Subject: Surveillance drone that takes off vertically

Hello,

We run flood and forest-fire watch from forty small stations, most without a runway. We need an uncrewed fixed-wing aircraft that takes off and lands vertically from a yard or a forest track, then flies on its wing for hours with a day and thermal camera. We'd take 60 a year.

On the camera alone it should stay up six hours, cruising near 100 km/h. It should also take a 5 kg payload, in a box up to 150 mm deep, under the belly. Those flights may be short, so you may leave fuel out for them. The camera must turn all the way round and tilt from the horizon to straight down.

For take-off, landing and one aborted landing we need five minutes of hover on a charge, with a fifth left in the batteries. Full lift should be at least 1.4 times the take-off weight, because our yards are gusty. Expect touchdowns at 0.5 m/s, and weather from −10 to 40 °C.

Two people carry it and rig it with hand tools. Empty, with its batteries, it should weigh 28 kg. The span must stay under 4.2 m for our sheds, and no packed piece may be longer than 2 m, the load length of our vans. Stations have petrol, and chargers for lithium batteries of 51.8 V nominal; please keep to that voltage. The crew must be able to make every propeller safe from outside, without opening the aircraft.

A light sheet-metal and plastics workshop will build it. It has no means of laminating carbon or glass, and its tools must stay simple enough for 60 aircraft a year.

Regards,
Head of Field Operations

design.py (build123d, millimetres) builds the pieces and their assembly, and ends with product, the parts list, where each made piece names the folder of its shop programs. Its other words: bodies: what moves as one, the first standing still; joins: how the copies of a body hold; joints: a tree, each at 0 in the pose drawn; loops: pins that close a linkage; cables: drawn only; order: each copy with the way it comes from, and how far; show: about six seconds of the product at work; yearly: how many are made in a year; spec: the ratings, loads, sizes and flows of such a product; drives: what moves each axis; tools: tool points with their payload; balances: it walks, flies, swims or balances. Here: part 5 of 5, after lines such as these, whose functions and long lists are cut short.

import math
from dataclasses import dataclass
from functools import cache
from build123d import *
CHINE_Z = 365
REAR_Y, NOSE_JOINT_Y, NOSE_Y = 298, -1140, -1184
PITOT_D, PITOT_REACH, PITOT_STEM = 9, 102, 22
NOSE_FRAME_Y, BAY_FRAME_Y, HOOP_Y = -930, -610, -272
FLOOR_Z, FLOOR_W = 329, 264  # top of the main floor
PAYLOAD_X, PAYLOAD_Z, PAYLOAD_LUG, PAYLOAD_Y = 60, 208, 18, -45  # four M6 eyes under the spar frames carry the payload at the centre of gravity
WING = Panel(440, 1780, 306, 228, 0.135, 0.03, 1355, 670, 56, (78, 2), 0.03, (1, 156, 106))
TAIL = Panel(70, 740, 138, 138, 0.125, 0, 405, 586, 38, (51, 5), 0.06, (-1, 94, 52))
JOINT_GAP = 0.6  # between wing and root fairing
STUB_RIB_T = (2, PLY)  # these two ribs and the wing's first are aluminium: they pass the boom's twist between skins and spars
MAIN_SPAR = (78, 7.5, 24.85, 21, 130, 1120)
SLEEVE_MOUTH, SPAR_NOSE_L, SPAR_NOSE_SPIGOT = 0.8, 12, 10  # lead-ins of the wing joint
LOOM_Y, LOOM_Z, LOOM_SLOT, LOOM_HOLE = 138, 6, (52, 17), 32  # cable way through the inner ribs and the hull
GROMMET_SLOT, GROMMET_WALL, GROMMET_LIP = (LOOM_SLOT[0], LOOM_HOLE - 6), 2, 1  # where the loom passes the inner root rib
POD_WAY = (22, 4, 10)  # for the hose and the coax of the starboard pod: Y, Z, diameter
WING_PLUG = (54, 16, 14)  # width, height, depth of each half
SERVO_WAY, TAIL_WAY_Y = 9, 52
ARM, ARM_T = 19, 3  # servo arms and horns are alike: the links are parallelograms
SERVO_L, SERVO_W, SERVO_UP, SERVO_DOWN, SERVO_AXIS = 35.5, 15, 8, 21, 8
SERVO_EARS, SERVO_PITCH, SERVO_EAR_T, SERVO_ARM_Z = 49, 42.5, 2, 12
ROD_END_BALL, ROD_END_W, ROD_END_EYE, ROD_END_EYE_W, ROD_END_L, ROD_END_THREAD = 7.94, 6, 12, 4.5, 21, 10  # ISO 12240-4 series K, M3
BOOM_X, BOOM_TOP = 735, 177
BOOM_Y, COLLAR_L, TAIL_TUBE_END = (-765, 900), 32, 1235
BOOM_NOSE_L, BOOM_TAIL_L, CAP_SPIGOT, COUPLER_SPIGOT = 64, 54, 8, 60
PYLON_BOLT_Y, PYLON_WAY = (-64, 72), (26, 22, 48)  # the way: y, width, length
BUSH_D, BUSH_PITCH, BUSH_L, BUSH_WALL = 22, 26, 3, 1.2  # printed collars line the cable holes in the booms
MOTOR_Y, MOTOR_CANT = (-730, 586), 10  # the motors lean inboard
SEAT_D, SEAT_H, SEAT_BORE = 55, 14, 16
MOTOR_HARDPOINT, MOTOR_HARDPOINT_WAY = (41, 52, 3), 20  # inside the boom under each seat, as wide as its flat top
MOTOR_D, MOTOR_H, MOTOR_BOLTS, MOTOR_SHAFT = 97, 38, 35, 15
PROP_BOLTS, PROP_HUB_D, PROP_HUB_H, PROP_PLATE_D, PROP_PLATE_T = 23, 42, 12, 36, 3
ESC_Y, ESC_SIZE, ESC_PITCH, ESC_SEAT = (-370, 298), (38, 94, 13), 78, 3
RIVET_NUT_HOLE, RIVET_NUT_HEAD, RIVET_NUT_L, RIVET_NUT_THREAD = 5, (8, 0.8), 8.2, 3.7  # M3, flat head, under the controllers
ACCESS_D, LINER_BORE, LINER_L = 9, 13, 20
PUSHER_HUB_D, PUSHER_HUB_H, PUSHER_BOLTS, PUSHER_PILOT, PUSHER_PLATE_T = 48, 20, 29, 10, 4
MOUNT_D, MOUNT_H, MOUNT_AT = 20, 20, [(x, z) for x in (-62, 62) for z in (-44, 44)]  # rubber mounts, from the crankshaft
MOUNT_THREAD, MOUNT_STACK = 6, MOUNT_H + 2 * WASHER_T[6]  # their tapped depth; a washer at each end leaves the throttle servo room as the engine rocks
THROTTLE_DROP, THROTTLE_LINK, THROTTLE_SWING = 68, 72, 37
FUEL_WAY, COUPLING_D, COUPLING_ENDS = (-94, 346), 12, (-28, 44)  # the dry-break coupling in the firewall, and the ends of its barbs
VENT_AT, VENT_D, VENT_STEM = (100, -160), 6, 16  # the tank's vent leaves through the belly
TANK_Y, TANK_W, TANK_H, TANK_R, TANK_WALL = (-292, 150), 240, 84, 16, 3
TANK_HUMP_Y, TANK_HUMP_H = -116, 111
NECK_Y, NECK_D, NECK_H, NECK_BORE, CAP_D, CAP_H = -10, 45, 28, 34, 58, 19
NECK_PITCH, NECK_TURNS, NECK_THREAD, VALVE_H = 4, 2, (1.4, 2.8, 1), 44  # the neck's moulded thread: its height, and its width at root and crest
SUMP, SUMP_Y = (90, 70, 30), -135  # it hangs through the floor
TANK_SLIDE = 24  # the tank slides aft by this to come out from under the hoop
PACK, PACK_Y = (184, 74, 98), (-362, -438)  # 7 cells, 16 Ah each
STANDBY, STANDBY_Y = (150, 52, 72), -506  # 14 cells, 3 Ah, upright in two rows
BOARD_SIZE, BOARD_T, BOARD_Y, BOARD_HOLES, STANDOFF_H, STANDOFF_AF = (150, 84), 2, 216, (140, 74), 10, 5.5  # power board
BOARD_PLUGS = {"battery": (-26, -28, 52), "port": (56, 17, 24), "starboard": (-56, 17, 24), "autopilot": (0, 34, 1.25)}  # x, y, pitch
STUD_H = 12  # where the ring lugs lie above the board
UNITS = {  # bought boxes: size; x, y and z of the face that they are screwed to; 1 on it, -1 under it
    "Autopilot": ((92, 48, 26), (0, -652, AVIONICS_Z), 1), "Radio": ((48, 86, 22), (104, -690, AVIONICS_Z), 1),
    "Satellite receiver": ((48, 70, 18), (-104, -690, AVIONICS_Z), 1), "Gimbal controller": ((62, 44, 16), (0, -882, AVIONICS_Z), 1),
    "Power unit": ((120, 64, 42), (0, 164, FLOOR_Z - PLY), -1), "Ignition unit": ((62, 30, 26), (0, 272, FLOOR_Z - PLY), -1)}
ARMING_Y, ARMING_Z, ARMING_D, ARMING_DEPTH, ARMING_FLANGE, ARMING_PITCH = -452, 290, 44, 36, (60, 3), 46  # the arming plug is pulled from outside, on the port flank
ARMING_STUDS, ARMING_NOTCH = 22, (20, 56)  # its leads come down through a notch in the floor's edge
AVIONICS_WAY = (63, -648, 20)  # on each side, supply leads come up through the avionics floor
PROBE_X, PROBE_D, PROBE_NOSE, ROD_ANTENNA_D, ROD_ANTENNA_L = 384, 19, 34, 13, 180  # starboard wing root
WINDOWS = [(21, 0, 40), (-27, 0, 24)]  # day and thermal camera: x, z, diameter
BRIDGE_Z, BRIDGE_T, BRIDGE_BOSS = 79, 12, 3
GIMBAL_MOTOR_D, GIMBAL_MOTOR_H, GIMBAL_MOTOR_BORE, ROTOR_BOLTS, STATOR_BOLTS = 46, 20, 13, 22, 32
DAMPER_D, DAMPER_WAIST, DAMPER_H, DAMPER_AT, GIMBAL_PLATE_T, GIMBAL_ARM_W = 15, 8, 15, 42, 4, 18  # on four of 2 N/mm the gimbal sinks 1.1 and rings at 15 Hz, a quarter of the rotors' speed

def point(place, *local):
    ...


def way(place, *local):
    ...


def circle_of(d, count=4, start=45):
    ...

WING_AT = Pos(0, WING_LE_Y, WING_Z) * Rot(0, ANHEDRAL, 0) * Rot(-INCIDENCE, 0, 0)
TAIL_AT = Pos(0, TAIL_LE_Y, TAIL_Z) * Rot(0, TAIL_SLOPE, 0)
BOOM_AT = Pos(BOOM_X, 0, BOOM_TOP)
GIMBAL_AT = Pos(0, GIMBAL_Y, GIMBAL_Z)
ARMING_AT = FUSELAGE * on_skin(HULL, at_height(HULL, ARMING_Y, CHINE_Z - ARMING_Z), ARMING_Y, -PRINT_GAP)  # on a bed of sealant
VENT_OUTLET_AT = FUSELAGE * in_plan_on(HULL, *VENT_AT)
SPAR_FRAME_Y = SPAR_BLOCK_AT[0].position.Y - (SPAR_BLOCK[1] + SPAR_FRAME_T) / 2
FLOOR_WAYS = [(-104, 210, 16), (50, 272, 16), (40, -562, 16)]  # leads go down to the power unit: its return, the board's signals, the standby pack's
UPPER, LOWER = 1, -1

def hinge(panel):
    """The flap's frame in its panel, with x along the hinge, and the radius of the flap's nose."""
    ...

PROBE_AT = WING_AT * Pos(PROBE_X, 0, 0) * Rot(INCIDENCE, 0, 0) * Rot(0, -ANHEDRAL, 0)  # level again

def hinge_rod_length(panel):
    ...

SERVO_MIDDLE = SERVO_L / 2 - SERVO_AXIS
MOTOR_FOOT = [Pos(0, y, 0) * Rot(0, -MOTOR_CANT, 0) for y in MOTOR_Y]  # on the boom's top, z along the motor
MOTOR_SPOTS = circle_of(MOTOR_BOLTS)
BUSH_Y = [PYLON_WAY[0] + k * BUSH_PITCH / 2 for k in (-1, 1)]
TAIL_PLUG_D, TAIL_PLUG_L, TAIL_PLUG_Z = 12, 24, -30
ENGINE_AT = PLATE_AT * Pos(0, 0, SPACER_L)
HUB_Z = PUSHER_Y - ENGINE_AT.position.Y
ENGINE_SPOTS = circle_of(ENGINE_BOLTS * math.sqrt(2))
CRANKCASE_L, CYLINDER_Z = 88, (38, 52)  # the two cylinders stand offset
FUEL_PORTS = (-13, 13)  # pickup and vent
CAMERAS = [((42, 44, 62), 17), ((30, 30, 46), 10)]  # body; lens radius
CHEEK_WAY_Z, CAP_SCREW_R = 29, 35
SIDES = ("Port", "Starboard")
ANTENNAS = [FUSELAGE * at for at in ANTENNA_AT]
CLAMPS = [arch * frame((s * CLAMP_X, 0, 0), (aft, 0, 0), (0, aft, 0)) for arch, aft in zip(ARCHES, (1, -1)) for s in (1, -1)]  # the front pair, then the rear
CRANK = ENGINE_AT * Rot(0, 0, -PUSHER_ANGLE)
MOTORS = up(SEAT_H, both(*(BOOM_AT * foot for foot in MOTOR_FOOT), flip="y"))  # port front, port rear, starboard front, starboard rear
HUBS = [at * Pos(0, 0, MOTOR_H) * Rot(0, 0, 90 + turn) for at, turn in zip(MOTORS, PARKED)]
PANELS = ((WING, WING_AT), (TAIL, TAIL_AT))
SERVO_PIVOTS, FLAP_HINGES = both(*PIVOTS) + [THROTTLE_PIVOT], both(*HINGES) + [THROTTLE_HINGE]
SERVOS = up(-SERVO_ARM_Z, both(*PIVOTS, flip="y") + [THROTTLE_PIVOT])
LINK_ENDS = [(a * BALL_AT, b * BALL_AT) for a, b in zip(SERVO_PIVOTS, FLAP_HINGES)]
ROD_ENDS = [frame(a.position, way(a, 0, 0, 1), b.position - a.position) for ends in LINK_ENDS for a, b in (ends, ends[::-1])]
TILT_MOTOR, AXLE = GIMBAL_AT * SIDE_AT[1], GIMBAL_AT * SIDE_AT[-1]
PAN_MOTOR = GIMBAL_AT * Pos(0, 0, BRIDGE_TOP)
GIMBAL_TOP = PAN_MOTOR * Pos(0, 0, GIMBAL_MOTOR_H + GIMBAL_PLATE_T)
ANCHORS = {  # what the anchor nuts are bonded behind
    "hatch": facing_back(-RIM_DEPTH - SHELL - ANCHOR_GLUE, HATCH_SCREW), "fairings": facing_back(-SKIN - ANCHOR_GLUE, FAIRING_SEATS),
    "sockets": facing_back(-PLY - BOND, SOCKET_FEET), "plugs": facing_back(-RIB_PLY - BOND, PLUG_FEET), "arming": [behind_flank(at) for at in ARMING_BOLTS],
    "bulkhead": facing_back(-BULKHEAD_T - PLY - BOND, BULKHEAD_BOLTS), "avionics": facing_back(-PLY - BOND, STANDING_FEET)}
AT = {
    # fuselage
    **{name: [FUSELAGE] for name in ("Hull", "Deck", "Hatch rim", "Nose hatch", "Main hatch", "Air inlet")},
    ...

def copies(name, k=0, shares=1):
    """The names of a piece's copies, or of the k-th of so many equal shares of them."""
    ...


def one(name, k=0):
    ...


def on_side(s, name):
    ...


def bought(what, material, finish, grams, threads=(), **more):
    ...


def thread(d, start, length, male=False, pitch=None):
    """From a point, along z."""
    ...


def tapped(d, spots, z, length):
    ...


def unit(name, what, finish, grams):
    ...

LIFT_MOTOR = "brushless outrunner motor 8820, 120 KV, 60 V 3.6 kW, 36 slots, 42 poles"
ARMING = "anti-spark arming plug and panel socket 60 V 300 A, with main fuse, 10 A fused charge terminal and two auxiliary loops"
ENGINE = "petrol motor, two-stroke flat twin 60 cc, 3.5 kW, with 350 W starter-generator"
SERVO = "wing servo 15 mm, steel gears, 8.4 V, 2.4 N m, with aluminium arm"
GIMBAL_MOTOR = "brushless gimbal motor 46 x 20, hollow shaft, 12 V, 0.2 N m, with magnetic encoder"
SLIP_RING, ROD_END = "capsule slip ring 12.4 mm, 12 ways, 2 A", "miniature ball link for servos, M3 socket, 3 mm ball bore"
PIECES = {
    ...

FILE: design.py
    **unit("Power unit", "generator power unit 350 W: starter, 14S charger, 51.8 V standby input, 12 V, 7.4 V and 5 V rails, drive relay", "black anodised", 420),
    "Arming socket": bought(ARMING, "pbt", "black plastic", 150), "Arming plug": bought(ARMING, "pbt", "red plastic", 60),
    "Engine": bought(ENGINE, "aluminium", "aluminium", 1900, tapped(5, ENGINE_SPOTS, 0, 10)),
    "Crankshaft": bought(ENGINE, "steel", "steel", 620, tapped(5, circle_of(PUSHER_BOLTS), HUB_Z, -13)),
    "Throttle lever": bought(ENGINE, "brass", "brass", 8, tapped(3, [(0, -ARM)], -ARM_T / 2, ARM_T)),
    "Engine mount": bought("rubber buffer mount 20 x 20 M6, two tapped holes", "steel plates bonded to an elastomer", "black", 17, [thread(6, (0, 0, 0), MOUNT_THREAD), thread(6, (0, 0, MOUNT_H), -MOUNT_THREAD)]),
    "Pusher propeller": bought("carbon propeller 24 x 12, pusher", "carbon fibre", "black", 150),
    "Wing plug": bought("blind-mate connector plug, 4 x 90 A and 12 signals", "pbt", "black plastic", 32),
    "Wing socket": bought("blind-mate connector socket with floating insert, 4 x 90 A and 12 signals", "pbt", "black plastic", 28),
    "Tail connector": bought("push-pull connector pair, 3 ways, 5 A", "pbt", "black plastic", 12),
    "Servo case": bought(SERVO, "aluminium", "#8a2020 anodised", 38),
    "Servo arm": bought(SERVO, "aluminium", "black anodised", 4, tapped(3, [(0, -ARM)], SERVO_ARM_Z - ARM_T / 2, ARM_T)),
    "Rod end": bought(ROD_END, "zinc steel", "zinc steel", 4.7, [{"male": False, "d": 3, "pitch": 0.5, "from": [ROD_END_L, 0, 0], "to": [ROD_END_L - ROD_END_THREAD, 0, 0]}]),
    "Rod end ball": bought(ROD_END, "bearing steel", "chrome", 1.5),
    "Lift motor base": bought(LIFT_MOTOR, "aluminium 7075", "black anodised", 78, tapped(4, MOTOR_SPOTS, 0, 11)),
    "Lift motor stator": bought(LIFT_MOTOR, "copper on silicon steel", "copper", 355), "Lift motor bearing": bought(LIFT_MOTOR, "bearing steel", "steel", 7),
    "Lift motor bell": bought(LIFT_MOTOR, "aluminium and steel", "black anodised", 205, tapped(4, circle_of(PROP_BOLTS), MOTOR_H, -7)),
    **{f"{hand} propeller": bought(f"carbon propeller 30 x 10.5, {hand}", "carbon fibre", "#b4b8c0 paint", 105) for hand in ("CCW", "CW")},
    "Loom grommet": bought(f"oval cable grommet for a {GROMMET_SLOT[0]} x {GROMMET_SLOT[1]} slot in {STUB_RIB_T[0]} mm sheet", "rubber", "black rubber", 1.6),
    "Lead liner": bought(f"silicone tube 16 x 13, {LINER_L} long", "silicone", "black rubber", 1.6),
    "Controller nut": bought("blind rivet nut M3, flat head, sheet 0.5-2, steel", "zinc steel", "zinc steel", 0.9, [thread(3, (0, 0, RIVET_NUT_THREAD - RIVET_NUT_L), -RIVET_NUT_THREAD)]),
    "Speed controller": bought("brushless speed controller 60 V 120 A", "aluminium case", "black anodised", 110),
    "Day camera": bought("zoom block camera 10x, 12 V 3 W", "aluminium case", "black anodised", 125, tapped(3, [(0, -10), (0, 10)], 0, 6)),
    "Thermal camera": bought("thermal camera core 640 x 512, 5 V 1 W", "aluminium case", "black anodised", 65, tapped(3, [(0, -10), (0, 10)], 0, 6)),
    "Day window": bought("optical window 40 x 2", "glass", "clear", 6), "Thermal window": bought("germanium window 24 x 2", "germanium", "chrome", 5),
    "Gimbal motor rotor": bought(GIMBAL_MOTOR, "aluminium and steel", "black anodised", 42, tapped(3, circle_of(ROTOR_BOLTS), 0, 5)),
    "Gimbal motor stator": bought(GIMBAL_MOTOR, "copper on silicon steel", "copper", 62, tapped(3, circle_of(STATOR_BOLTS), GIMBAL_MOTOR_H, -6)),
    "Bearing inner ring": {"bought": "BEARING 6801"}, "Bearing outer ring": {"bought": "BEARING 6801"},
    "Gimbal damper": bought("silicone gel isolator 15 x 15 M4, 2 N/mm, for 0.15 to 0.4 kg, two tapped holes", "steel plates bonded to an elastomer", "black", 6,
                            [thread(4, (0, 0, 0), 5), thread(4, (0, 0, DAMPER_H), -5)]),
    "Slip ring body": bought(SLIP_RING, "pbt", "black plastic", 6), "Slip ring shaft": bought(SLIP_RING, "pbt", "brass", 2),
}


# ---------------------------------------------------------------- what moves
ROTORS = {"port front rotor": 1, "port rear rotor": -1, "starboard front rotor": -1, "starboard rear rotor": 1}  # 1 turns anticlockwise, seen from above
PROPELLERS = [one("CCW propeller"), one("CW propeller"), one("CW propeller", 1), one("CCW propeller", 1)]
CONTROLS = {"port aileron": 20, "port ruddervator": 25, "starboard aileron": 20, "starboard ruddervator": 25, "throttle": THROTTLE_SWING}  # travel each way
FLAPS = [(kind, s) for s in (0, 1) for kind in ("Aileron", "Ruddervator")]
HORNS = [one(name, s) for s in (0, 1) for name in ("Horn", "Ruddervator horn")]
PUSH_RODS = [one(f"{kind} push rod", s) for kind, s in FLAPS] + [one("Throttle push rod")]


def every(*names):
    return [copy for name in names for copy in copies(name)]


def numbers(vector):
    return [round(v, 5) + 0.0 for v in vector]


def pivot(place, sense=1):
    return {"at": numbers(place.position), "axis": numbers(way(place, 0, 0, sense))}


def hinge_joint(name, on, moves, place, sense=1, **more):
    return {"name": name, "type": "hinge", "on": on, "moves": moves, **pivot(place, sense), **more}


def drive(joint, fixed, moving, rated, peak, speed):
    return {"joint": joint, "by": [fixed, moving], "rated": rated, "peak": peak, "speed": speed, "brake": False}


BODIES = {"airframe": [one("Hull")]}
JOINTS, LOOPS, DRIVES = [], [], []
for k, (name, sense) in enumerate(ROTORS.items()):
    BODIES[name] = [one("Lift motor bell", k), PROPELLERS[k], one("Propeller plate", k), *copies("Propeller screw", k, 4)]
    JOINTS.append(hinge_joint(name, "airframe", name, HUBS[k], sense))
    DRIVES.append(drive(name, one("Lift motor stator", k), one("Lift motor bell", k), 4.2, 5.9, 4670 * 6))  # hover at 41 kg takes 3.65 N m
BODIES["pusher"] = every("Crankshaft", "Pusher propeller", "Pusher plate", "Pusher screw")
JOINTS.append(hinge_joint("pusher", "airframe", "pusher", CRANK))
DRIVES.append(drive("pusher", one("Engine"), one("Crankshaft"), 4, 4.5, 7000 * 6))
for k, (name, travel) in enumerate(CONTROLS.items()):
    arm, link = f"{name} servo arm", f"{name} link"
    BODIES[arm] = [one(piece, i) for piece, i in (("Servo arm", k), ("Rod end ball", 2 * k), ("Link screw", 2 * k))]
    BODIES[link] = [*copies("Rod end", k, 5), *copies("Link nut", k, 5), PUSH_RODS[k]]
    surface = [one(FLAPS[k][0], FLAPS[k][1]), HORNS[k]] if k < len(FLAPS) else [one("Throttle lever")]
    BODIES[name] = [*surface, one("Rod end ball", 2 * k + 1), one("Link screw", 2 * k + 1)]
    JOINTS += [hinge_joint(name, "airframe", arm, SERVO_PIVOTS[k], range=[-travel, travel]), hinge_joint(f"{name} link", arm, link, LINK_ENDS[k][0]),
               hinge_joint(f"{name} hinge", "airframe", name, FLAP_HINGES[k])]
    LOOPS.append({"between": [link, name], **pivot(LINK_ENDS[k][1])})
    DRIVES.append(drive(name, one("Servo case", k), one("Servo arm", k), 1.2, 2.4, 400))
BODIES["gimbal yoke"] = [*every("Yoke bridge", "Motor yoke arm", "Bearing yoke arm", "Cheek cap", "Cheek insert", "Cheek screw", "Yoke insert", "Yoke screw", "Pan rotor screw",
                                "Bearing outer ring", "Slip ring shaft"), one("Gimbal motor rotor", 1), one("Gimbal motor stator"), *copies("Stator screw", 0, 2)]
BODIES["camera ball"] = [*every("Camera ball", "Ball lid", "Ball insert", "Lid screw", "Camera plate", "Camera screw", "Day camera", "Thermal camera", "Day window", "Thermal window",
                                "Trunnion screw", "Tilt axle", "Axle insert", "Axle screw", "Bearing inner ring"), one("Gimbal motor rotor")]
JOINTS += [hinge_joint("gimbal pan", "airframe", "gimbal yoke", PAN_MOTOR), hinge_joint("gimbal tilt", "gimbal yoke", "camera ball", TILT_MOTOR, range=[-20, 90])]
DRIVES += [drive(name, one("Gimbal motor stator", k), one("Gimbal motor rotor", k), 0.12, 0.2, 100) for k, name in enumerate(("gimbal tilt", "gimbal pan"))]


# ---------------------------------------------------------------- what is bonded, pressed and strapped
# Bonds are a toughened epoxy, which doesn't craze polycarbonate.
# Only the rod antenna's socket is bonded in the pod; the rod screws onto it
# Only the tail connector's rear half is bonded in its coupler; the front half pulls off with the boom's lead
def joined(how, these, those):
    return [[a, b, how] for a in these for b in those]


def bonded(these, those):
    return joined("glue", every(*these), every(*those))


def paired(how, these, those):
    return [[a, b, how] for a, b in zip(these, those)]


def anchors(use, k=0, shares=1):
    """The anchor nuts of one use, or the k-th of so many equal shares of them."""
    uses = [name for name, places in ANCHORS.items() for _ in places]
    nuts = [nut for nut, name in zip(copies("Anchor nut"), uses) if name == use]
    return nuts[k * len(nuts) // shares:(k + 1) * len(nuts) // shares]


FAIRING_NUTS = [anchors("fairings", k, len(FLAPS)) for k in range(len(FLAPS))]

def side_joins(s):
    def of(*names):
        return [copy for name in names for copy in on_side(s, name)]

    def glue(these, those):
        return joined("glue", of(*these), of(*those))

    ribs = [f"Wing rib {letter}" for letter in "ABCDEFGH"]
    fairings, skins, tail_skins = ["Upper root fairing", "Lower root fairing"], ["Upper wing skin", "Lower wing skin"], ["Upper tail skin", "Lower tail skin"]
    (front_stub, front_wing), (rear_stub, rear_wing), lugs = of("Front latch block"), of("Rear latch block"), of("Hinge lug")
    return [*glue(["Main sleeve"], ["Spar block"]), *glue(["Rear sleeve"], ["Rear spar block"]), *glue(["Inner root rib", "Outer root rib"], ["Main sleeve", "Rear sleeve", *fairings]),
            *glue(fairings, ["Middle root rib", "Root nose strip"]), *glue(fairings[:1], fairings[1:]), *joined("glue", of(*fairings), every("Hull")),
            *paired("press", of("Loom grommet"), of("Inner root rib")),
            *joined("glue", [front_stub, rear_stub, *anchors("sockets", s, 2)], of("Outer root rib")),
            *joined("glue", [front_wing, rear_wing], of(ribs[0], skins[0])), *joined("glue", anchors("plugs", s, 2), of(ribs[0])),
            *glue(["Main spar"], [*ribs[:4], "Hardpoint", "Outer spar", "Main spar nose"]), *glue(["Rear spar"], [*ribs[:4], "Hardpoint", "Rear spar nose"]),
            *glue(skins, [*ribs, "Hardpoint", "Aileron web", "Wing tip", "Wing nose strip"]), *glue(skins[:1], [skins[1], "Aileron servo rib", "Stringer"]),
            *joined("glue", FAIRING_NUTS[2 * s], of(skins[1])), *glue(["Tail spar"], ["Tail root"]), *joined("glue", of(*tail_skins), every("Tail apex")),
            *glue(tail_skins, ["Tail end rib", "Tail rib", "Ruddervator web", "Tail root", "Tail nose strip"]), *glue(tail_skins[:1], [tail_skins[1], "Ruddervator servo rib"]),
            *joined("glue", FAIRING_NUTS[2 * s + 1], of(tail_skins[1])), *joined("glue", lugs[:4], of("Aileron web")), *joined("glue", lugs[4:], of("Ruddervator web")),
            *paired("glue", of("Horn", "Ruddervator horn"), of("Aileron", "Ruddervator")), *paired("press", of("Hinge insert"), of("Wing tip") + every("Tail apex")),
            *glue(["Boom"], ["Boom nose", "Pylon", "Lead cover", "Motor hardpoint"]), *glue(["Pylon"], ["Saddle"]), *paired("press", of("Lead liner"), of("Motor seat")),
            *joined("crimp", of("Controller nut"), of("Boom")), *glue(["Tail tube"], ["Tail coupler", "Boom end"]), *glue(["Tail coupler"], ["Tail connector"]),
            *paired("press", of("Latch insert"), [front_stub, rear_stub, front_wing, rear_wing]), *joined("press", of("Tail root insert"), of("Tail root")),
            *paired("press", of("Tail lock insert"), of("Tail coupler"))]


JOINS = [
    *bonded(["Hull", "Deck"], ["Port chine strip", "Starboard chine strip"]), *joined("glue", anchors("arming") + every("Vent outlet"), every("Hull")),
    *bonded(["Hull"], ["Deck", "Nose frame", "Bay frame", "Hoop frame", "Firewall", "Spar frame", "Rear spar frame", "Avionics floor", "Nose cap"]),
    *bonded(["Deck"], ["Hatch rim", "Firewall", "Nose cap", "Air inlet", "Nose antenna seat", "Rear antenna seat"]), *bonded(["Hatch rim"], ["Nose frame", "Bay frame", "Hoop frame"]),
    *joined("glue", anchors("hatch"), every("Hatch rim")), *joined("glue", copies("Leg post", 0, 2), every("Hoop frame")), *joined("glue", copies("Leg post", 1, 2), every("Firewall")),
    *paired("press", every("Leg dowel"), every("Leg post")), *(join for k in (0, 1) for join in joined("clamp", copies("Leg post", k, 2) + copies("Leg cap", k, 2), [one("Leg arch", k)])),
    *bonded(["Main floor"], ["Bay frame", "Hoop frame", "Firewall", "Spar frame", "Rear spar frame", "Tank stop", "Strap eye"]), *bonded(["Avionics floor"], ["Nose frame", "Bay frame"]),
    *joined("glue", anchors("avionics"), every("Avionics floor")), *joined("glue", anchors("bulkhead"), every("Main floor")),
    *bonded(["Pitot probe"], ["Nose cap"]), *bonded(["Probe pod"], ["Starboard upper root fairing", "Starboard lower root fairing", "Wing pitot probe", "Rod antenna"]),
    *paired("press", every("Foot", "Arming plug", "Fuel cap"), every("Leg arch", "Leg arch", "Arming socket", "Fuel tank")),
    *joined("tie", every("Rear tank strap", "Front tank strap"), every("Fuel tank")), *paired("tie", every("Pack strap", "Standby strap"), every("Lift pack", "Standby pack")),
    *side_joins(0), *side_joins(1),
    *bonded(["Camera ball"], ["Day window", "Thermal window"]), *joined("press", every("Ball insert", "Axle insert"), every("Camera ball")),
    *(join for k, arm in enumerate(every("Motor yoke arm", "Bearing yoke arm")) for join in joined("press", copies("Cheek insert", k, 2) + copies("Yoke insert", k, 2), [arm])),
    *bonded(["Bearing inner ring"], ["Tilt axle"]), *bonded(["Bearing outer ring"], ["Bearing yoke arm"]),
]

# ---------------------------------------------------------------- order of assembly
ABOVE, BELOW, FRONT, BEHIND, PORT, STARBOARD = (Vector(v) for v in ((0, 0, 1), (0, 0, -1), (0, -1, 0), (0, 1, 0), (1, 0, 0), (-1, 0, 0)))


def put(names, towards=None, travel=0):
    return {"put": list(names), **({"from": numbers(towards), "travel": travel} if towards else {})}


def group(name, steps, towards, travel):
    return [{"group": name, "steps": steps}, put([f"@{name}"], towards, travel)]


def fit(names, travel):
    """Each copy comes along its own z axis; those of one direction go in one step."""
    steps = {}
    for copy in names:
        name, number = copy.rsplit("-", 1)
        steps.setdefault(tuple(numbers(way(AT[name][int(number) - 1], 0, 0, 1))), []).append(copy)
    return [put(together, Vector(towards), travel) for towards, together in steps.items()]


def axes(place, s):
    """Outboard, aft and up, of a panel on side s."""
    return [Vector(v.X * (1 - 2 * s), v.Y, v.Z) for v in (way(place, *axis) for axis in ((1, 0, 0), (0, 1, 0), (0, 0, 1)))]


def servo_steps(k):
    axis = way(SERVOS[k], 0, 0, 1)
    return [put([one("Servo case", k), one("Servo arm", k)], axis, 30), put(copies("Servo screw", k, 5), axis, 10)]


def link_steps(k):
    (near, far), balls, along = copies("Rod end", k, 5), copies("Rod end ball", k, 5), way(ROD_ENDS[2 * k], 1, 0, 0)
    link = [put([PUSH_RODS[k]]), *(put([nut], along * sense, 15) for nut, sense in zip(copies("Link nut", k, 5), (-1, 1))), put([near, balls[0]], -along, 15), put([far, balls[1]], along, 15)]
    return [*group(f"link {k + 1}", link, way(ROD_ENDS[2 * k], 0, 0, 1), 4), *fit(copies("Link screw", k, 5), 11)]


def flap_steps(k):
    """Lugs and horn are bonded first; the rod goes in dry when they have cured, and then the link and its fairing."""
    kind, s = FLAPS[k]
    panel, at = PANELS[k % 2]
    _, aft, upward = axes(at * hinge(panel)[0], s)
    surface = [put([one(kind, s)]), put([HORNS[k]], -aft, panel.flap_chord)]
    return [put(copies("Hinge lug", k, 4), aft, 20), *fit([one("Hinge insert", k)], 14), *group(f"{SIDES[s]} {kind}".lower(), surface, aft, 50),
            *fit([one(f"{kind} hinge rod", s)], hinge_rod_length(panel) + 30), *fit([one("Hinge set screw", k)], 14),
            *link_steps(k), put(on_side(s, f"{kind} fairing"), -upward, 35), *fit(copies("Fairing screw", k, 4), 12)]


def servo_rib_steps(k, travel):
    kind, s = FLAPS[k]
    return group(f"servo rib {k + 1}", [put([one(f"{kind} servo rib", s)]), *servo_steps(k)], axes(PANELS[k % 2][1], s)[0], travel)


def latch_blocks(s, k):
    """Those of the root (0) or of the wing (1)."""
    return [on_side(s, f"{which} latch block")[k] for which in ("Front", "Rear")]


def root_steps(s):
    out, _, upward = axes(WING_AT, s)
    rib = [put(on_side(s, "Outer root rib")), *fit(anchors("sockets", s, 2), 10), put(on_side(s, "Wing socket"), out, 20), *fit(on_side(s, "Socket screw"), 15)]

    def fairing(half, side):
        return {"put": on_side(s, f"{half} root fairing"), "path": [numbers(upward * side * 2 + out * 2), numbers(out * 10), numbers(upward * side * 45), numbers(out * 320)]}

    return [put(on_side(s, "Main sleeve") + on_side(s, "Rear sleeve"), out, WING.root + 10), put(on_side(s, "Inner root rib"), out, 240), *fit(on_side(s, "Loom grommet"), 10),
            put(on_side(s, "Middle root rib"), out, 130),
            *group(f"{SIDES[s]} joint rib".lower(), rib, out, 30), put(latch_blocks(s, 0), upward, 45), put(on_side(s, "Root nose strip"), upward, 45),
            fairing("Lower", LOWER), fairing("Upper", UPPER), *fit(on_side(s, "Latch insert")[:2], 12)]


def wing_steps(s):
    out, _, upward = axes(WING_AT, s)
    rib = {letter: on_side(s, f"Wing rib {letter}") for letter in "ABCDEFGH"}
    wing = [put(on_side(s, "Main spar")), *(put(part, -out, 650) for part in (on_side(s, "Hardpoint"), rib["C"], rib["B"], rib["A"])), *(put(rib[letter], out, 260) for letter in "DE"),
            put(on_side(s, "Rear spar"), -out, 690), put(on_side(s, "Outer spar"), out, 110), put(rib["F"], out, 600), *servo_rib_steps(2 * s, 460), *(put(rib[letter], out, 250) for letter in "GH"),
            put(on_side(s, "Main spar nose") + on_side(s, "Rear spar nose"), -out, 15), *fit(anchors("plugs", s, 2), 10), put(on_side(s, "Wing plug"), -out, 20), *fit(on_side(s, "Plug screw"), 15),
            put(latch_blocks(s, 1), upward, 45), *fit(on_side(s, "Stringer"), 12), put(on_side(s, "Lower wing skin"), -upward, 45), *fit(FAIRING_NUTS[2 * s], 10),
            put(on_side(s, "Wing nose strip"), upward, 35), put(on_side(s, "Aileron web"), upward, 35), put(on_side(s, "Upper wing skin"), upward, 45), put(on_side(s, "Wing tip"), out, 20),
            *flap_steps(2 * s), *fit(on_side(s, "Latch insert")[2:], 12)]
    return [*group(f"{SIDES[s]} wing".lower(), wing, out, WING.root - MAIN_SPAR[4] + SPAR_NOSE_L + 20), *fit(on_side(s, "Front wing latch") + on_side(s, "Rear wing latch"), 10),
            *fit(on_side(s, "Latch screw"), 15)]


def boom_steps(s):
    boom = [put(on_side(s, "Boom"))]
    for hardpoint, towards, end, y in zip(on_side(s, "Motor hardpoint"), (FRONT, BEHIND), BOOM_Y, MOTOR_Y):
        boom.append(put([hardpoint], towards, abs(end - y) + MOTOR_HARDPOINT[1]))
    for k in (2 * s, 2 * s + 1):
        motor = [one(f"Lift motor {part}", k) for part in ("base", "stator", "bell")] + copies("Lift motor bearing", k, 4)
        axis = way(MOTORS[k], 0, 0, 1)
        seat = [put([one("Motor seat", k)]), *fit([one("Lead liner", k)], 30), put(motor, axis, 15), *fit(copies("Motor screw", k, 4), 30)]
        boom += [*group(f"lift motor {k + 1}", seat, axis, 15), *fit(copies("Seat screw", k, 4), 70)]
    boom += [*fit(on_side(s, "Controller nut"), 15), *fit(on_side(s, "Speed controller"), 15), *fit(on_side(s, "Controller screw"), 25), *fit(on_side(s, "Lead cover"), 10),
             put(on_side(s, "Boom nose"), FRONT, 15), *fit(on_side(s, "Boom post"), 60), *fit(on_side(s, "Post washer"), 10), *fit(on_side(s, "Post screw"), 20),
             *fit(on_side(s, "Pylon"), 75), *fit(on_side(s, "Saddle"), 30)]
    return [*group(f"{SIDES[s]} boom".lower(), boom, BELOW, 40), *fit(on_side(s, "Boom bush"), 40), *fit(on_side(s, "Pylon bolt"), 50)]


def tail_steps(s):
    out, _, upward = axes(TAIL_AT, s)
    (inner_end, outer_end), (inner, outer) = on_side(s, "Tail end rib"), on_side(s, "Tail rib")
    coupler = [put(on_side(s, "Tail coupler")), *fit(on_side(s, "Tail lock insert"), 12), put(on_side(s, "Tail connector"), FRONT, 110)]
    return [put(on_side(s, "Tail spar"), out, 70), put([inner_end], out, 690), put([inner], out, 540), *servo_rib_steps(2 * s + 1, 420), put([outer], out, 230), put([outer_end], out, 90),
            put(on_side(s, "Lower tail skin"), -upward, 30), *fit(FAIRING_NUTS[2 * s + 1], 10), put(on_side(s, "Tail nose strip"), upward, 25),
            put(on_side(s, "Ruddervator web"), upward, 25), put(on_side(s, "Upper tail skin"), upward, 30),
            *flap_steps(2 * s + 1), put(on_side(s, "Tail root"), out, 60), *fit(on_side(s, "Tail root insert"), 12), put(on_side(s, "Tail tube"), BELOW, 20), *fit(on_side(s, "Tail root screw"), 70),
            *group(f"{SIDES[s]} coupler".lower(), coupler, FRONT, COUPLER_SPIGOT + 10), put(on_side(s, "Boom end"), BEHIND, 15)]


def gimbal_steps():
    cameras = [put(every("Camera plate")), put(every("Day camera", "Thermal camera"), FRONT, 10), *fit(every("Camera screw"), 10)]
    bridge = [put(every("Yoke bridge")), put([one("Gimbal motor rotor", 1), one("Gimbal motor stator", 1)], ABOVE, 10), *fit(every("Pan rotor screw"), 25)]
    gimbal = [put(every("Camera ball")), *fit(every("Ball insert"), 30), *fit(every("Axle insert"), 10), put(every("Day window", "Thermal window"), FRONT, 25),
              put([one("Gimbal motor rotor"), one("Gimbal motor stator")], PORT, 10), *fit(every("Trunnion screw"), 130), *fit(every("Tilt axle"), 10), *fit(every("Axle screw"), 12),
              *group("cameras", cameras, BEHIND, 110), put(every("Ball lid"), BEHIND, 30), *fit(every("Lid screw"), 45), put(every("Bearing inner ring", "Bearing outer ring"), STARBOARD, 10),
              put(every("Motor yoke arm"), PORT, 30), *fit(copies("Stator screw", 0, 2), 12), put(every("Bearing yoke arm"), STARBOARD, 30), *fit(every("Cheek insert", "Yoke insert"), 10),
              *group("bridge", bridge, ABOVE, 10), *fit(every("Yoke screw"), 20), *fit(every("Cheek cap"), 10), *fit(every("Cheek screw"), 20),
              *fit(every("Gimbal plate"), 10), *fit(copies("Stator screw", 1, 2), 12), put(every("Slip ring body", "Slip ring shaft"), ABOVE, 35), *fit(every("Slip ring screw"), 10)]
    return [{"group": "gimbal", "steps": gimbal}, {**put(["@gimbal"], BELOW, 140), "turn": {**pivot(GIMBAL_TOP), "angle": 45}}, *fit(every("Gimbal plate screw"), 12)]


def engine_steps():
    engine = [put(every("Engine plate")), put(copies("Mount shim", 1, 2), FRONT, 10), put(every("Engine mount"), FRONT, 10), *fit(every("Mount screw"), 15), *servo_steps(4), *fit(every("Engine spacer"), 10),
              put(every("Engine", "Crankshaft", "Throttle lever"), BEHIND, 40), *fit(every("Engine screw"), 40), *link_steps(4)]
    return [put(every("Port engine guard", "Starboard engine guard"), BEHIND, 10), *fit(every("Guard screw"), 20), *fit(every("Guard washer"), 12), *fit(every("Guard nut"), 12),
            put(copies("Mount shim", 0, 2), BEHIND, 10), *group("engine", engine, BEHIND, 90), *fit(every("Mount washer"), 10), *fit(every("Firewall screw"), 18)]


def spar_frame_steps(name, blocks, screws, nuts, towards):
    steps = [put(every(name)), put(every(blocks), towards, 10), *fit(every(screws), 60), *fit(every(nuts), 15)]
    return group(name.lower(), steps, BELOW, 15)


def leg_post_steps(k):
    post = [put([one("Leg post", k)]), *fit([one("Leg dowel", k)], 25)]
    return [*group(f"leg post {k + 1}", post, way(CLAMPS[k], 1, 0, 0), 10), *fit(copies("Leg washer", k, 4), 10), *fit(copies("Leg post screw", k, 4), 25)]


HULL_STEPS = [put(every("Hull")), *fit(anchors("arming"), 10), *fit(every("Vent outlet"), 25)]
DECK_STEPS = [put(every("Deck")), put(every("Hatch rim"), BELOW, 110), put(every("Nose antenna seat", "Rear antenna seat"), BELOW, 60), put(every("Air inlet"), ABOVE, 30), *fit(anchors("hatch"), 10),
              *fit(every("Antenna"), 15), *fit(every("Antenna nut"), 15)]
ORDER = [
    put(every("Main floor")), put(every("Hoop frame"), FRONT, 360), put(every("Bay frame"), FRONT, 10), put(every("Avionics floor"), FRONT, 10), put(every("Nose frame"), FRONT, 10),
    put(every("Firewall"), BEHIND, 10), put(every("Tank stop"), ABOVE, 10), *fit(every("Fuel coupling"), 35), *fit(every("Coupling nut"), 30), put(every("Strap eye"), BELOW, 20),
    *(step for k in range(len(CLAMPS)) for step in leg_post_steps(k)),
    *spar_frame_steps("Spar frame", "Spar block", "Spar block screw", "Spar block nut", BEHIND),
    *spar_frame_steps("Rear spar frame", "Rear spar block", "Rear block screw", "Rear block nut", FRONT), *engine_steps(),
    *fit(anchors("avionics") + anchors("bulkhead"), 10), *fit(every(*UNITS), 15), *fit(every("Unit screw"), 12), *fit(every("Avionics screw"), 60), *fit(every("Gimbal damper", "Board standoff", "Battery tray"), 10),
    *fit(every("Damper screw", "Standoff screw", "Tray screw"), 12), *fit(every("Tray nut"), 10),
    put(every("Port chine strip"), PORT, 20), put(every("Starboard chine strip"), STARBOARD, 20), *group("hull", HULL_STEPS, BELOW, 170),
    put(every("Arming socket", "Arming plug"), way(ARMING_AT, 0, 0, 1), ARMING_DEPTH + STUD_H + 10), *fit(every("Arming screw"), 12),
    put(every("Leg arch"), BELOW, 20), put(every("Leg cap"), BELOW, 20), *fit(every("Leg cap screw"), 35), put(every("Foot"), BELOW, 25), *root_steps(0), *root_steps(1),
    put(every("Probe pod"), FRONT, 50), *fit(every("Wing pitot probe", "Rod antenna"), 20),
    {"put": every("Fuel tank"), "path": [[0, 0, 2], [0, TANK_SLIDE, 0], [0, 0, 180]]},
    {**put(every("Fuel cap"), ABOVE, CAP_H), "lead": NECK_PITCH, "at": numbers(AT["Fuel cap"][0].position)}, *fit(every("Tank bulkhead"), 90), *fit(every("Bulkhead screw"), 12),
    {"put": every("Rear tank strap", "Front tank strap"), "in_place": "tied"},
    *fit(every("Power board"), 20), *fit(every("Board screw"), 12), *gimbal_steps(),
    *group("deck", DECK_STEPS, ABOVE, 130), put(every("Nose cap"), FRONT, 20), *fit(every("Pitot probe"), 30),
    *wing_steps(0), *wing_steps(1), *boom_steps(0), *boom_steps(1),
    *group("tail", [put(every("Tail apex")), *tail_steps(0), *tail_steps(1)], BEHIND, COUPLER_SPIGOT + 10), *fit(every("Tail lock"), 10), *fit(every("Tail lock screw"), 25),
    *fit(every("Lift pack", "Standby pack"), 150), {"put": every("Pack strap", "Standby strap"), "in_place": "tied"}, put(every("Main hatch", "Nose hatch"), ABOVE, 20), *fit(every("Hatch screw"), 12),
    *fit([*PROPELLERS, one("Pusher propeller")], 25), *fit(every("Propeller plate", "Pusher plate"), 10), *fit(every("Propeller screw", "Pusher screw"), 40),
]


# ---------------------------------------------------------------- cables and hoses
def cable(d, finish, corners, bodies=("airframe",)):
    """Straight runs between the corners, with bends of a little over three diameters' radius. The last run may end on a second body."""
    points = [Vector(p) for p in corners]
    runs = [(b - a).normalized() for a, b in zip(points, points[1:])]
    through = [(points[0], runs[0])]
    for corner, before, after in zip(points[1:], runs, runs[1:]):
        reach = 3.1 * d * math.tan(math.radians(before.get_angle(after)) / 2)
        through += [(corner - before * reach, before), (corner + after * reach, after)]
    rows = [[bodies[0], numbers(p), numbers(v)] for p, v in through] + [[bodies[-1], numbers(points[-1]), numbers(runs[-1])]]
    return {"d": d, "finish": f"{finish} rubber", "through": rows}


def pair(d, corners, bodies=("airframe",), aside=(1, 1, 0)):
    """The supply and the return of a lead or loom that is d wide; its signal wires lie between them."""
    points, cores = [Vector(p) for p in corners], []
    for colour, sense in (("red", 1), ("black", -1)):
        shift = Vector(aside) * sense * d / 4
        moved = [p + shift for p in points]
        for end, inner in ((0, 1), (-1, -2)):
            run = (points[inner] - points[end]).normalized()
            moved[end] -= run * shift.dot(run)
        cores.append(cable(d / 2, colour, moved, bodies))
    return cores


def mirrored(s, corners):
    return [Vector(p.X * (1 - 2 * s), p.Y, p.Z) for p in map(Vector, corners)]


def on_unit(name, x, y, z=1.0):
    """A socket on a bought box: x and y from its middle, z as a share of its height."""
    size, at, sense = UNITS[name]
    return Vector(at) + Vector(x, y, sense * z * size[2])


def off_top(socket, z):
    return [socket, Vector(socket.X, socket.Y, z)]


def on_board(name, dx=0.0, dy=0.0, dz=0.0):
    x, y, pitch = BOARD_PLUGS[name]
    return Vector(x + dx * pitch / 2, BOARD_Y + y + dy * pitch / 2, FLOOR_Z + STANDOFF_H + BOARD_T + dz)


def into_root(x, z, dy, dz=0):
    """Down beside the floor, and out through the hull."""
    turn = point(WING_AT, x, LOOM_Y + dy, LOOM_Z + dz)
    return [(turn.X, turn.Y, z), turn, point(WING_AT, WING.root - JOINT_GAP - WING_PLUG[2], LOOM_Y + dy, LOOM_Z + dz)]


def under_floor(s, k):
    """The k-th run on side s from the hoop's window, under the sleeves, to the power unit's side."""
    x, y = 68 + 6 * k, 140 + 10 * k
    return mirrored(s, [(30 + 6 * k, HOOP_Y - 20, 256), (30 + 6 * k, HOOP_Y + 70, 256), (x, SPAR_FRAME_Y - 30, 252), (x, y, 250), (x, y, 304), (UNITS["Power unit"][0][0] / 2, y, 304)])


def from_arming(x, y):
    """A small terminal on the arming socket's back."""
    return [point(ARMING_AT, x, y, -ARMING_DEPTH - z) for z in (0, 30)]


def lengthwise(x, z, first, last):
    return [(x, y, z) for y in (first, last)]


def from_plug(x, y, dz=0):
    """From the wing's plug to the pylon, and down it into the boom; x and y are the boom's."""
    turn = point(WING_AT, BOOM_X + x, y - PYLON_WAY[0] + LOOM_Y, LOOM_Z + dz)
    return [point(WING_AT, WING.root + WING_PLUG[2], y - PYLON_WAY[0] + LOOM_Y, LOOM_Z + dz), (BOOM_X + x, turn.Y, turn.Z)], turn.Y


ESC_OUTLET_Z = RIVET_NUT_HEAD[1] - BUSH_L


def side_cables(s):
    runs = [(8, colour, [on_board("port", dy=k, dz=STUD_H), (146, 183 + 13 * k, 391 + 5 * k), *into_root(146, 391 + 5 * k, -4.5 * k, -3)]) for k, colour in ((-1, "red"), (1, "black"))]
    runs.append((4, None, [*off_top(on_unit("Autopilot", 28, 8), 366), (28, -580, 366), (150, -556, 344), *into_root(150, 344, -12, 3)]))
    runs.append((5, None, [on_unit("Power unit", 56, -32, 0.8), (56, 120, 291), (76, 70, 291), *into_root(110, 0, 12, 3)[1:]]))
    for k, (esc, foot, post) in enumerate(zip(ESC_Y, MOTOR_FOOT, PYLON_BOLT_Y)):
        aft = 2 * k - 1
        for d, colour, x, y, aside in ((5.5, "red", 0, 3, 15), (5.5, "black", 0, -3, -15), (2, "grey", 6, 0, 23)):
            start, down = from_plug(x, BUSH_Y[k] + y, 7 * (d < 3) - 2)
            end = 7 if d < 3 else math.copysign(3, aside)
            runs.append((d, colour, start + [point(BOOM_AT, *p) for p in ((x, down, -30), (aside, post, -30), (end, esc - aft * 4, -30), (end, esc - aft * 4, ESC_OUTLET_Z))]))
        for x, colour in ((-4.2, "blue"), (0, "yellow"), (4.2, "orange")):
            runs.append((4, colour, [point(BOOM_AT, x, esc + aft * 4, z) for z in (ESC_OUTLET_Z, -26)] + [point(BOOM_AT * foot, x, 0, z) for z in (-26, SEAT_H)]))
    start, y = from_plug(-6, BUSH_Y[1], 5)
    plug = BOOM_Y[1] + COLLAR_L / 2 - 3
    slack = [(20, 690), (20, 790), (0, 790), (0, 720), (-20, 720), (-20, 800), (0, 835), (0, plug - TAIL_PLUG_L)]  # it pays out when the tail is drawn off
    runs.append((3, None, start + [point(BOOM_AT, *p) for p in ((-6, y, -42), (-12, PYLON_BOLT_Y[1], -42), (-12, 640, -42), *((*spot, TAIL_PLUG_Z) for spot in slack))]))
    root = point(TAIL_AT, TAIL.tip + 60, TAIL_WAY_Y, 0)
    runs.append((3, None, [point(BOOM_AT, 0, plug + TAIL_PLUG_L, TAIL_PLUG_Z), (root.X, root.Y, BOOM_TOP + TAIL_PLUG_Z), root, point(TAIL_AT, 520, TAIL_WAY_Y, 0),
                             *(point(SERVOS[1], 19, 4, z) for z in (50, SERVO_UP))]))
    runs.append((3, None, [*(point(WING_AT, x, LOOM_Y, LOOM_Z) for x in (WING.root + WING_PLUG[2], 1220)), *(point(SERVOS[0], SERVO_MIDDLE, 0, -SERVO_DOWN - z) for z in (30, 0))]))
    return [core for d, colour, corners in runs for core in ([cable(d, colour, mirrored(s, corners))] if colour else pair(d, mirrored(s, corners), aside=(1 - 2 * s, 1, 0)))]


def pod_cable(d, colour, start, k, *end):
    """From the avionics through the starboard root, ahead of the main sleeve, to the pod on its leading edge."""
    root = [point(WING_AT, x, POD_WAY[0] + 1.5 * k, POD_WAY[1]) for x in (156, PROBE_X - 20)]
    pod = [point(PROBE_AT, *p) for p in ((1.3 * k, 18, 4.5), (1.3 * k, 18, -11), *end)]
    return cable(d, colour, start + mirrored(1, [(root[0].X, -540, 362 - 2 * k), (root[0].X, root[0].Y, 362 - 2 * k), *root, *pod]))


def in_tank(x, *corners):
    return [(x, y, FLOOR_Z + z) for y, z in corners]


def gimbal_run(s, *corners):
    return [point(GIMBAL_AT, s * x, 0, z) for x, z in ((1.2, BRIDGE_Z + 9.4), (1.2, BRIDGE_Z + 3), *corners)]


PACK_END, PACK_LEADS_Z, CAP_PORT_Z = PACK[0] / 2, FLOOR_Z + PACK[2] - 5, FLOOR_Z + TANK_H + NECK_H + 20
RETURN_WAY, SIGNAL_WAY, STANDBY_WAY = (hole[:2] for hole in FLOOR_WAYS)
UNIT_BACK, LANE_X, LANE_Z = on_unit("Power unit", 0, 32).Y, 133, 362
ENGINE_LEADS_Z = 288  # through the firewall's outlet
TIMING_SENSOR = point(ENGINE_AT * Rot(0, 0, 30), 0, -31, CRANKCASE_L - 22)  # the Hall sensor under the crankcase
PACK_STUD, BUS_STUD = (point(ARMING_AT, k * ARMING_STUDS / 2, 0, 5 - ARMING_DEPTH - STUD_H) + Vector(0, 0, 4) for k in (-1, 1))


def to_board(s):
    """A battery lead from the hoop, beside the tank, to its stud."""
    stud = on_board("battery", 1 - 2 * s, dz=STUD_H)
    return [*mirrored(s, [(LANE_X, y, LANE_Z) for y in (HOOP_Y - 18, stud.Y)]), stud]


def to_avionics(x, dy, z):
    """Up through the avionics floor, taken backward."""
    return [(x, AVIONICS_WAY[1] + dy, level) for level in (z, 266)]


# Supply rails
#   51.8 V, 130 A in hover and 280 A at full thrust: two 7-cell packs in series (400 A), on 25 mm2 leads through the arming plug (300 A) to M8 studs and the power board's shunt;
#     half to each wing, from M6 studs on 16 mm2.
#   5 V 5 A: the power unit, on its own pair to the autopilot, which passes it to the satellite receiver.
#   12 V 5 A: the power unit, on one pair to the radio and one to the gimbal controller.
#   7.4 V 15 A: the power unit, on one pair to each wing's socket, to the throttle servo, and to the ignition.
#   The power unit is fed by the generator (350 W), the lift packs or the 51.8 V standby pack. Its charger hangs on the packs' side of the arming plug.
# Drives
#   Lift motors (70 A each at peak): a 120 A controller each, on two 10 AWG leads from the wing's plug, with three phase leads and the autopilot's signal.
#   Aileron and ruddervator servos: 7.4 V and the autopilot's signal, through the wing's plug and the tail's connector.
#   Engine: the power unit starts it (50 A) on three 12 AWG phase leads, and drives the throttle servo. The ignition fires on the Hall sensor's lead,
#     and stops when the autopilot's signal, which the power unit passes to its kill input, is lost.
#   Gimbal motors and encoders: the gimbal controller; the tilt motor and both cameras hang on the slip ring.
# Sensors: two satellite antennas on the receiver, two pitot probes on the autopilot, the board's current and voltage through the power unit, the rod antenna on the radio.
# Stop: pulling the arming plug parts the lift bus from packs and charger alike. Its first loop carries the ignition's supply; its second holds the power unit's
#   drive relay, which feeds starter, servos and gimbal. Autopilot and radio stay on.
# Leads are drawn bare, from socket to socket: their plugs, ring lugs, boots, sleeving and ties, the plugs inside each pylon and the hoses' clips are left out
CABLES = [
    cable(10, "red", [(PACK_END, PACK_STUD.Y, PACK_LEADS_Z), (PACK_END + 32, PACK_STUD.Y, PACK_LEADS_Z), PACK_STUD]),
    cable(10, "red", [*off_top(BUS_STUD, LANE_Z), *to_board(0)]),
    cable(10, "black", [(-PACK_END, -338, PACK_LEADS_Z), (-PACK_END - 32, -338, PACK_LEADS_Z), *to_board(1)]),
    cable(10, "yellow", [(-x, y, PACK_LEADS_Z) for x, y in ((PACK_END, -386), (PACK_END + 32, -386), (PACK_END + 32, -462), (PACK_END, -462))]),
    cable(3, "red", [*from_arming(-10, -12), *under_floor(0, 1)]),  # the charger's lead, and its return
    cable(3, "black", [on_board("starboard", dy=1, dz=5), (*RETURN_WAY, 346), (*RETURN_WAY, 304), on_unit("Power unit", -60, 22, 0.5)]),
    *pair(4, [*from_arming(0, 13), *under_floor(0, 2)]),  # the drive relay's loop
    cable(2, "red", [*from_arming(9, -12), *under_floor(0, 3)]),  # 7.4 V comes to the ignition's loop, and goes on to the ignition
    cable(2, "orange", [*from_arming(13, -9), *under_floor(0, 4)[:-4], (64, SPAR_FRAME_Y - 30, 246), (64, 130, 246), (20, 220, 270), *(on_unit("Ignition unit", 20, y, 0.5) for y in (-36, -15))]),
    *(cable(2, colour, [on_unit("Power unit", x, 32, 0.3), on_unit("Ignition unit", x, -15, 0.48)]) for x, colour in ((0, "black"), (-10, "grey"))),  # its return, and its kill input
    *pair(3, [TIMING_SENSOR, *lengthwise(TIMING_SENSOR.X, ENGINE_LEADS_Z, TIMING_SENSOR.Y, UNITS["Ignition unit"][1][1]), on_unit("Ignition unit", TIMING_SENSOR.X, 0)]),
    *pair(3, [*off_top(on_board("autopilot"), 358), (*SIGNAL_WAY, 358), (*SIGNAL_WAY, 308), (SIGNAL_WAY[0], UNIT_BACK, 308)]),
    *pair(4, [(STANDBY_WAY[0], STANDBY_Y - STANDBY[1] / 2, 378), (*STANDBY_WAY, 378), (*STANDBY_WAY, 256), *under_floor(0, 0)]),
    *pair(4, [on_unit("Autopilot", -46, 8, 0.5), *to_avionics(-AVIONICS_WAY[0] + 3, 4, 326), *under_floor(1, 1)]),  # 5 V
    *pair(4, [on_unit("Radio", -24, 38, 0.5), *to_avionics(AVIONICS_WAY[0], -4, 324), *under_floor(1, 0)]),  # 12 V
    *pair(4, [on_unit("Gimbal controller", -31, 0, 0.5), (-66, -882, 321), *to_avionics(-AVIONICS_WAY[0] - 3, -4, 336), *under_floor(1, 2)]),  # 12 V
    *side_cables(0), *side_cables(1),

    *(cable(4, colour, [*(point(ENGINE_AT, -x, -34, CRANKCASE_L + z) for z in (4, -14)), *lengthwise(36 + x, ENGINE_LEADS_Z, 408, UNIT_BACK)])
      for x, colour in ((-5, "blue"), (0, "yellow"), (5, "orange"))),  # the starter-generator's phases
    *pair(3, [point(SERVOS[4], 22, -SERVO_W / 2, -11), *lengthwise(45, ENGINE_LEADS_Z, point(SERVOS[4], 0, 0, -11).Y, UNIT_BACK)]),
    *(cable(5, "black", [on_unit("Ignition unit", -24 * s, 0), *lengthwise(-24 * s, 281, UNITS["Ignition unit"][1][1], 330),
                         point(ENGINE_AT, s * 120, -108, z), point(ENGINE_AT, s * 120, -8, z)]) for s, z in zip((-1, 1), CYLINDER_Z)),
    cable(6, "yellow", [(FUEL_PORTS[0] - 3.5, NECK_Y, CAP_PORT_Z), (-70, NECK_Y, CAP_PORT_Z - 3), (FUEL_WAY[0], 120, 432), (FUEL_WAY[0], 244, 424),
                        *lengthwise(*FUEL_WAY, 248, REAR_Y + COUPLING_ENDS[0])]),  # petrol
    cable(6, "yellow", [*lengthwise(*FUEL_WAY, REAR_Y + COUPLING_ENDS[1], point(ENGINE_AT, 0, 0, 22).Y), *(point(ENGINE_AT, x, 4 - THROTTLE_DROP, 22) for x in (50, 17))]),
    cable(5, "white", [(FUEL_PORTS[1] + 3.5, NECK_Y, CAP_PORT_Z), (100, NECK_Y, CAP_PORT_Z - 3), (132, -30, 420), (162, -130, 368), (160, VENT_AT[1], 296),
                       *(point(VENT_OUTLET_AT, 0, 0, -VENT_STEM - z) for z in (30, 0))]),  # the tank's vent, from the roll-over valve overboard
    cable(6, "yellow", in_tank(FUEL_PORTS[0], (NECK_Y, TANK_H + NECK_H - TANK_WALL), (NECK_Y, 36), (SUMP_Y, 36), (SUMP_Y, 7 - SUMP[2]))),  # the pickup in the sump, through which the tank is also filled and emptied
    cable(5, "white", in_tank(FUEL_PORTS[1], (NECK_Y, TANK_H + NECK_H - TANK_WALL), (NECK_Y, 68), (TANK_HUMP_Y - 40, 68), (TANK_HUMP_Y - 40, TANK_HUMP_H - 6))),  # the vent draws from the top of the hump
    cable(3, "black", [*off_top(point(ANTENNAS[0], 0, 0, -11), 372), (-104, -800, 366), *off_top(on_unit("Satellite receiver", 0, -20), 366)[::-1]]),
    cable(3, "black", [*off_top(point(ANTENNAS[1], 0, 0, -11), 428), (-60, 236, 408), (-128, 160, 408), (-144, -20, 378), (-144, -540, 378), (-104, -600, 366),
                       *off_top(on_unit("Satellite receiver", 0, 20), 366)[::-1]]),
    cable(4, "white", [(0, NOSE_Y - 4 + PITOT_STEM, CHINE_Z), (0, -1100, CHINE_Z), (56, -900, 360), (56, -720, 360), *off_top(on_unit("Autopilot", 38, -12), 360)[::-1]]),  # pitot and static
    pod_cable(2, "black", [*off_top(on_unit("Radio", -15, 30), 386), (60, -596, 386)], -1, (-1.3, -3, -11)),
    pod_cable(2, "white", [*off_top(on_unit("Autopilot", -38, 8), 384), (-38, -596, 384)], 1, (1.3, 1, -11), (1.3, -9, -1)),
    *pair(4, [on_unit("Autopilot", 46, -8, 0.42), on_unit("Radio", -24, 30, 0.5)]), *pair(4, [on_unit("Autopilot", -46, -12, 0.35), on_unit("Satellite receiver", 24, 26, 0.5)]),
    *pair(4, [*off_top(on_unit("Autopilot", -21, -12), 358), *off_top(on_unit("Gimbal controller", -21, 10), 358)[::-1]]),
    *pair(4, [*off_top(on_unit("Gimbal controller", 0, 10), 352), *off_top(point(GIMBAL_TOP, 0, 0, 2.5), 352)[::-1]]),
    *pair(3, [on_unit("Gimbal controller", 0, 22, 0.7), point(PAN_MOTOR, 0, -GIMBAL_MOTOR_D / 2, 16.2)]),
    *pair(2, gimbal_run(1, (75, BRIDGE_Z + 3), (75, GIMBAL_MOTOR_D / 2)), ["gimbal yoke"], BEHIND),
    *pair(2, gimbal_run(-1, (70, BRIDGE_Z + 3), (70, CHEEK_WAY_Z), (87.5, CHEEK_WAY_Z), (87.5, 0), (CAMERAS[1][0][0] / 2 - WINDOWS[1][0], 0)), ["gimbal yoke", "camera ball"], BEHIND),
    *pair(2, [point(GIMBAL_AT, x, 12, 0) for x in (WINDOWS[1][0] + CAMERAS[1][0][0] / 2, WINDOWS[0][0] - CAMERAS[0][0][0] / 2)], ["camera ball"]),
]

# The crew's check before flight: controls, camera, lift rotors, then the pusher.
SHOW = [
    {"move": {"port aileron": 20, "starboard aileron": -20, "port ruddervator": 25, "starboard ruddervator": 25, "gimbal pan": 70, "gimbal tilt": 30}, "seconds": 1},
    {"move": {"port aileron": -20, "starboard aileron": 20, "port ruddervator": -25, "starboard ruddervator": -25, "gimbal pan": -110, "gimbal tilt": 70}, "seconds": 1.2},
    {"move": {**{name: 1080 for name in ROTORS}, **{name: 0 for name in CONTROLS}, "gimbal pan": 0, "gimbal tilt": 45}, "seconds": 2, "steady": True},
    {"move": {**{name: 1800 for name in ROTORS}, "pusher": 1440, "throttle": 35, "gimbal tilt": 0}, "seconds": 2, "steady": True},
]

LIFT_THRUST = 165  # each rotor at its peak torque: together 1.6 times this aircraft's weight with a full tank
product = {
    "name": "Hybrid VTOL surveillance drone", "yearly": 60, "pieces": PIECES, "bodies": BODIES, "joins": JOINS, "joints": JOINTS, "loops": LOOPS, "drives": DRIVES,
    # The payload hangs at the centre of gravity, on the eyes of the spar frames, and is taken off the fuel, so the balance stays
    "tools": [{"on": one("Spar frame"), "at": [0, PAYLOAD_Y, PAYLOAD_Z], "payload_kg": 5}],
    "balances": True, "cables": CABLES, "order": ORDER, "show": SHOW,
    "spec": {"size": [3800, None, None], "grams": 28000, "volts": 51.8,
             "loads": [{"on": one("Lift motor base", k), "newtons": LIFT_THRUST, "way": numbers(way(at, 0, 0, 1))} for k, at in enumerate(MOTORS)]},
}
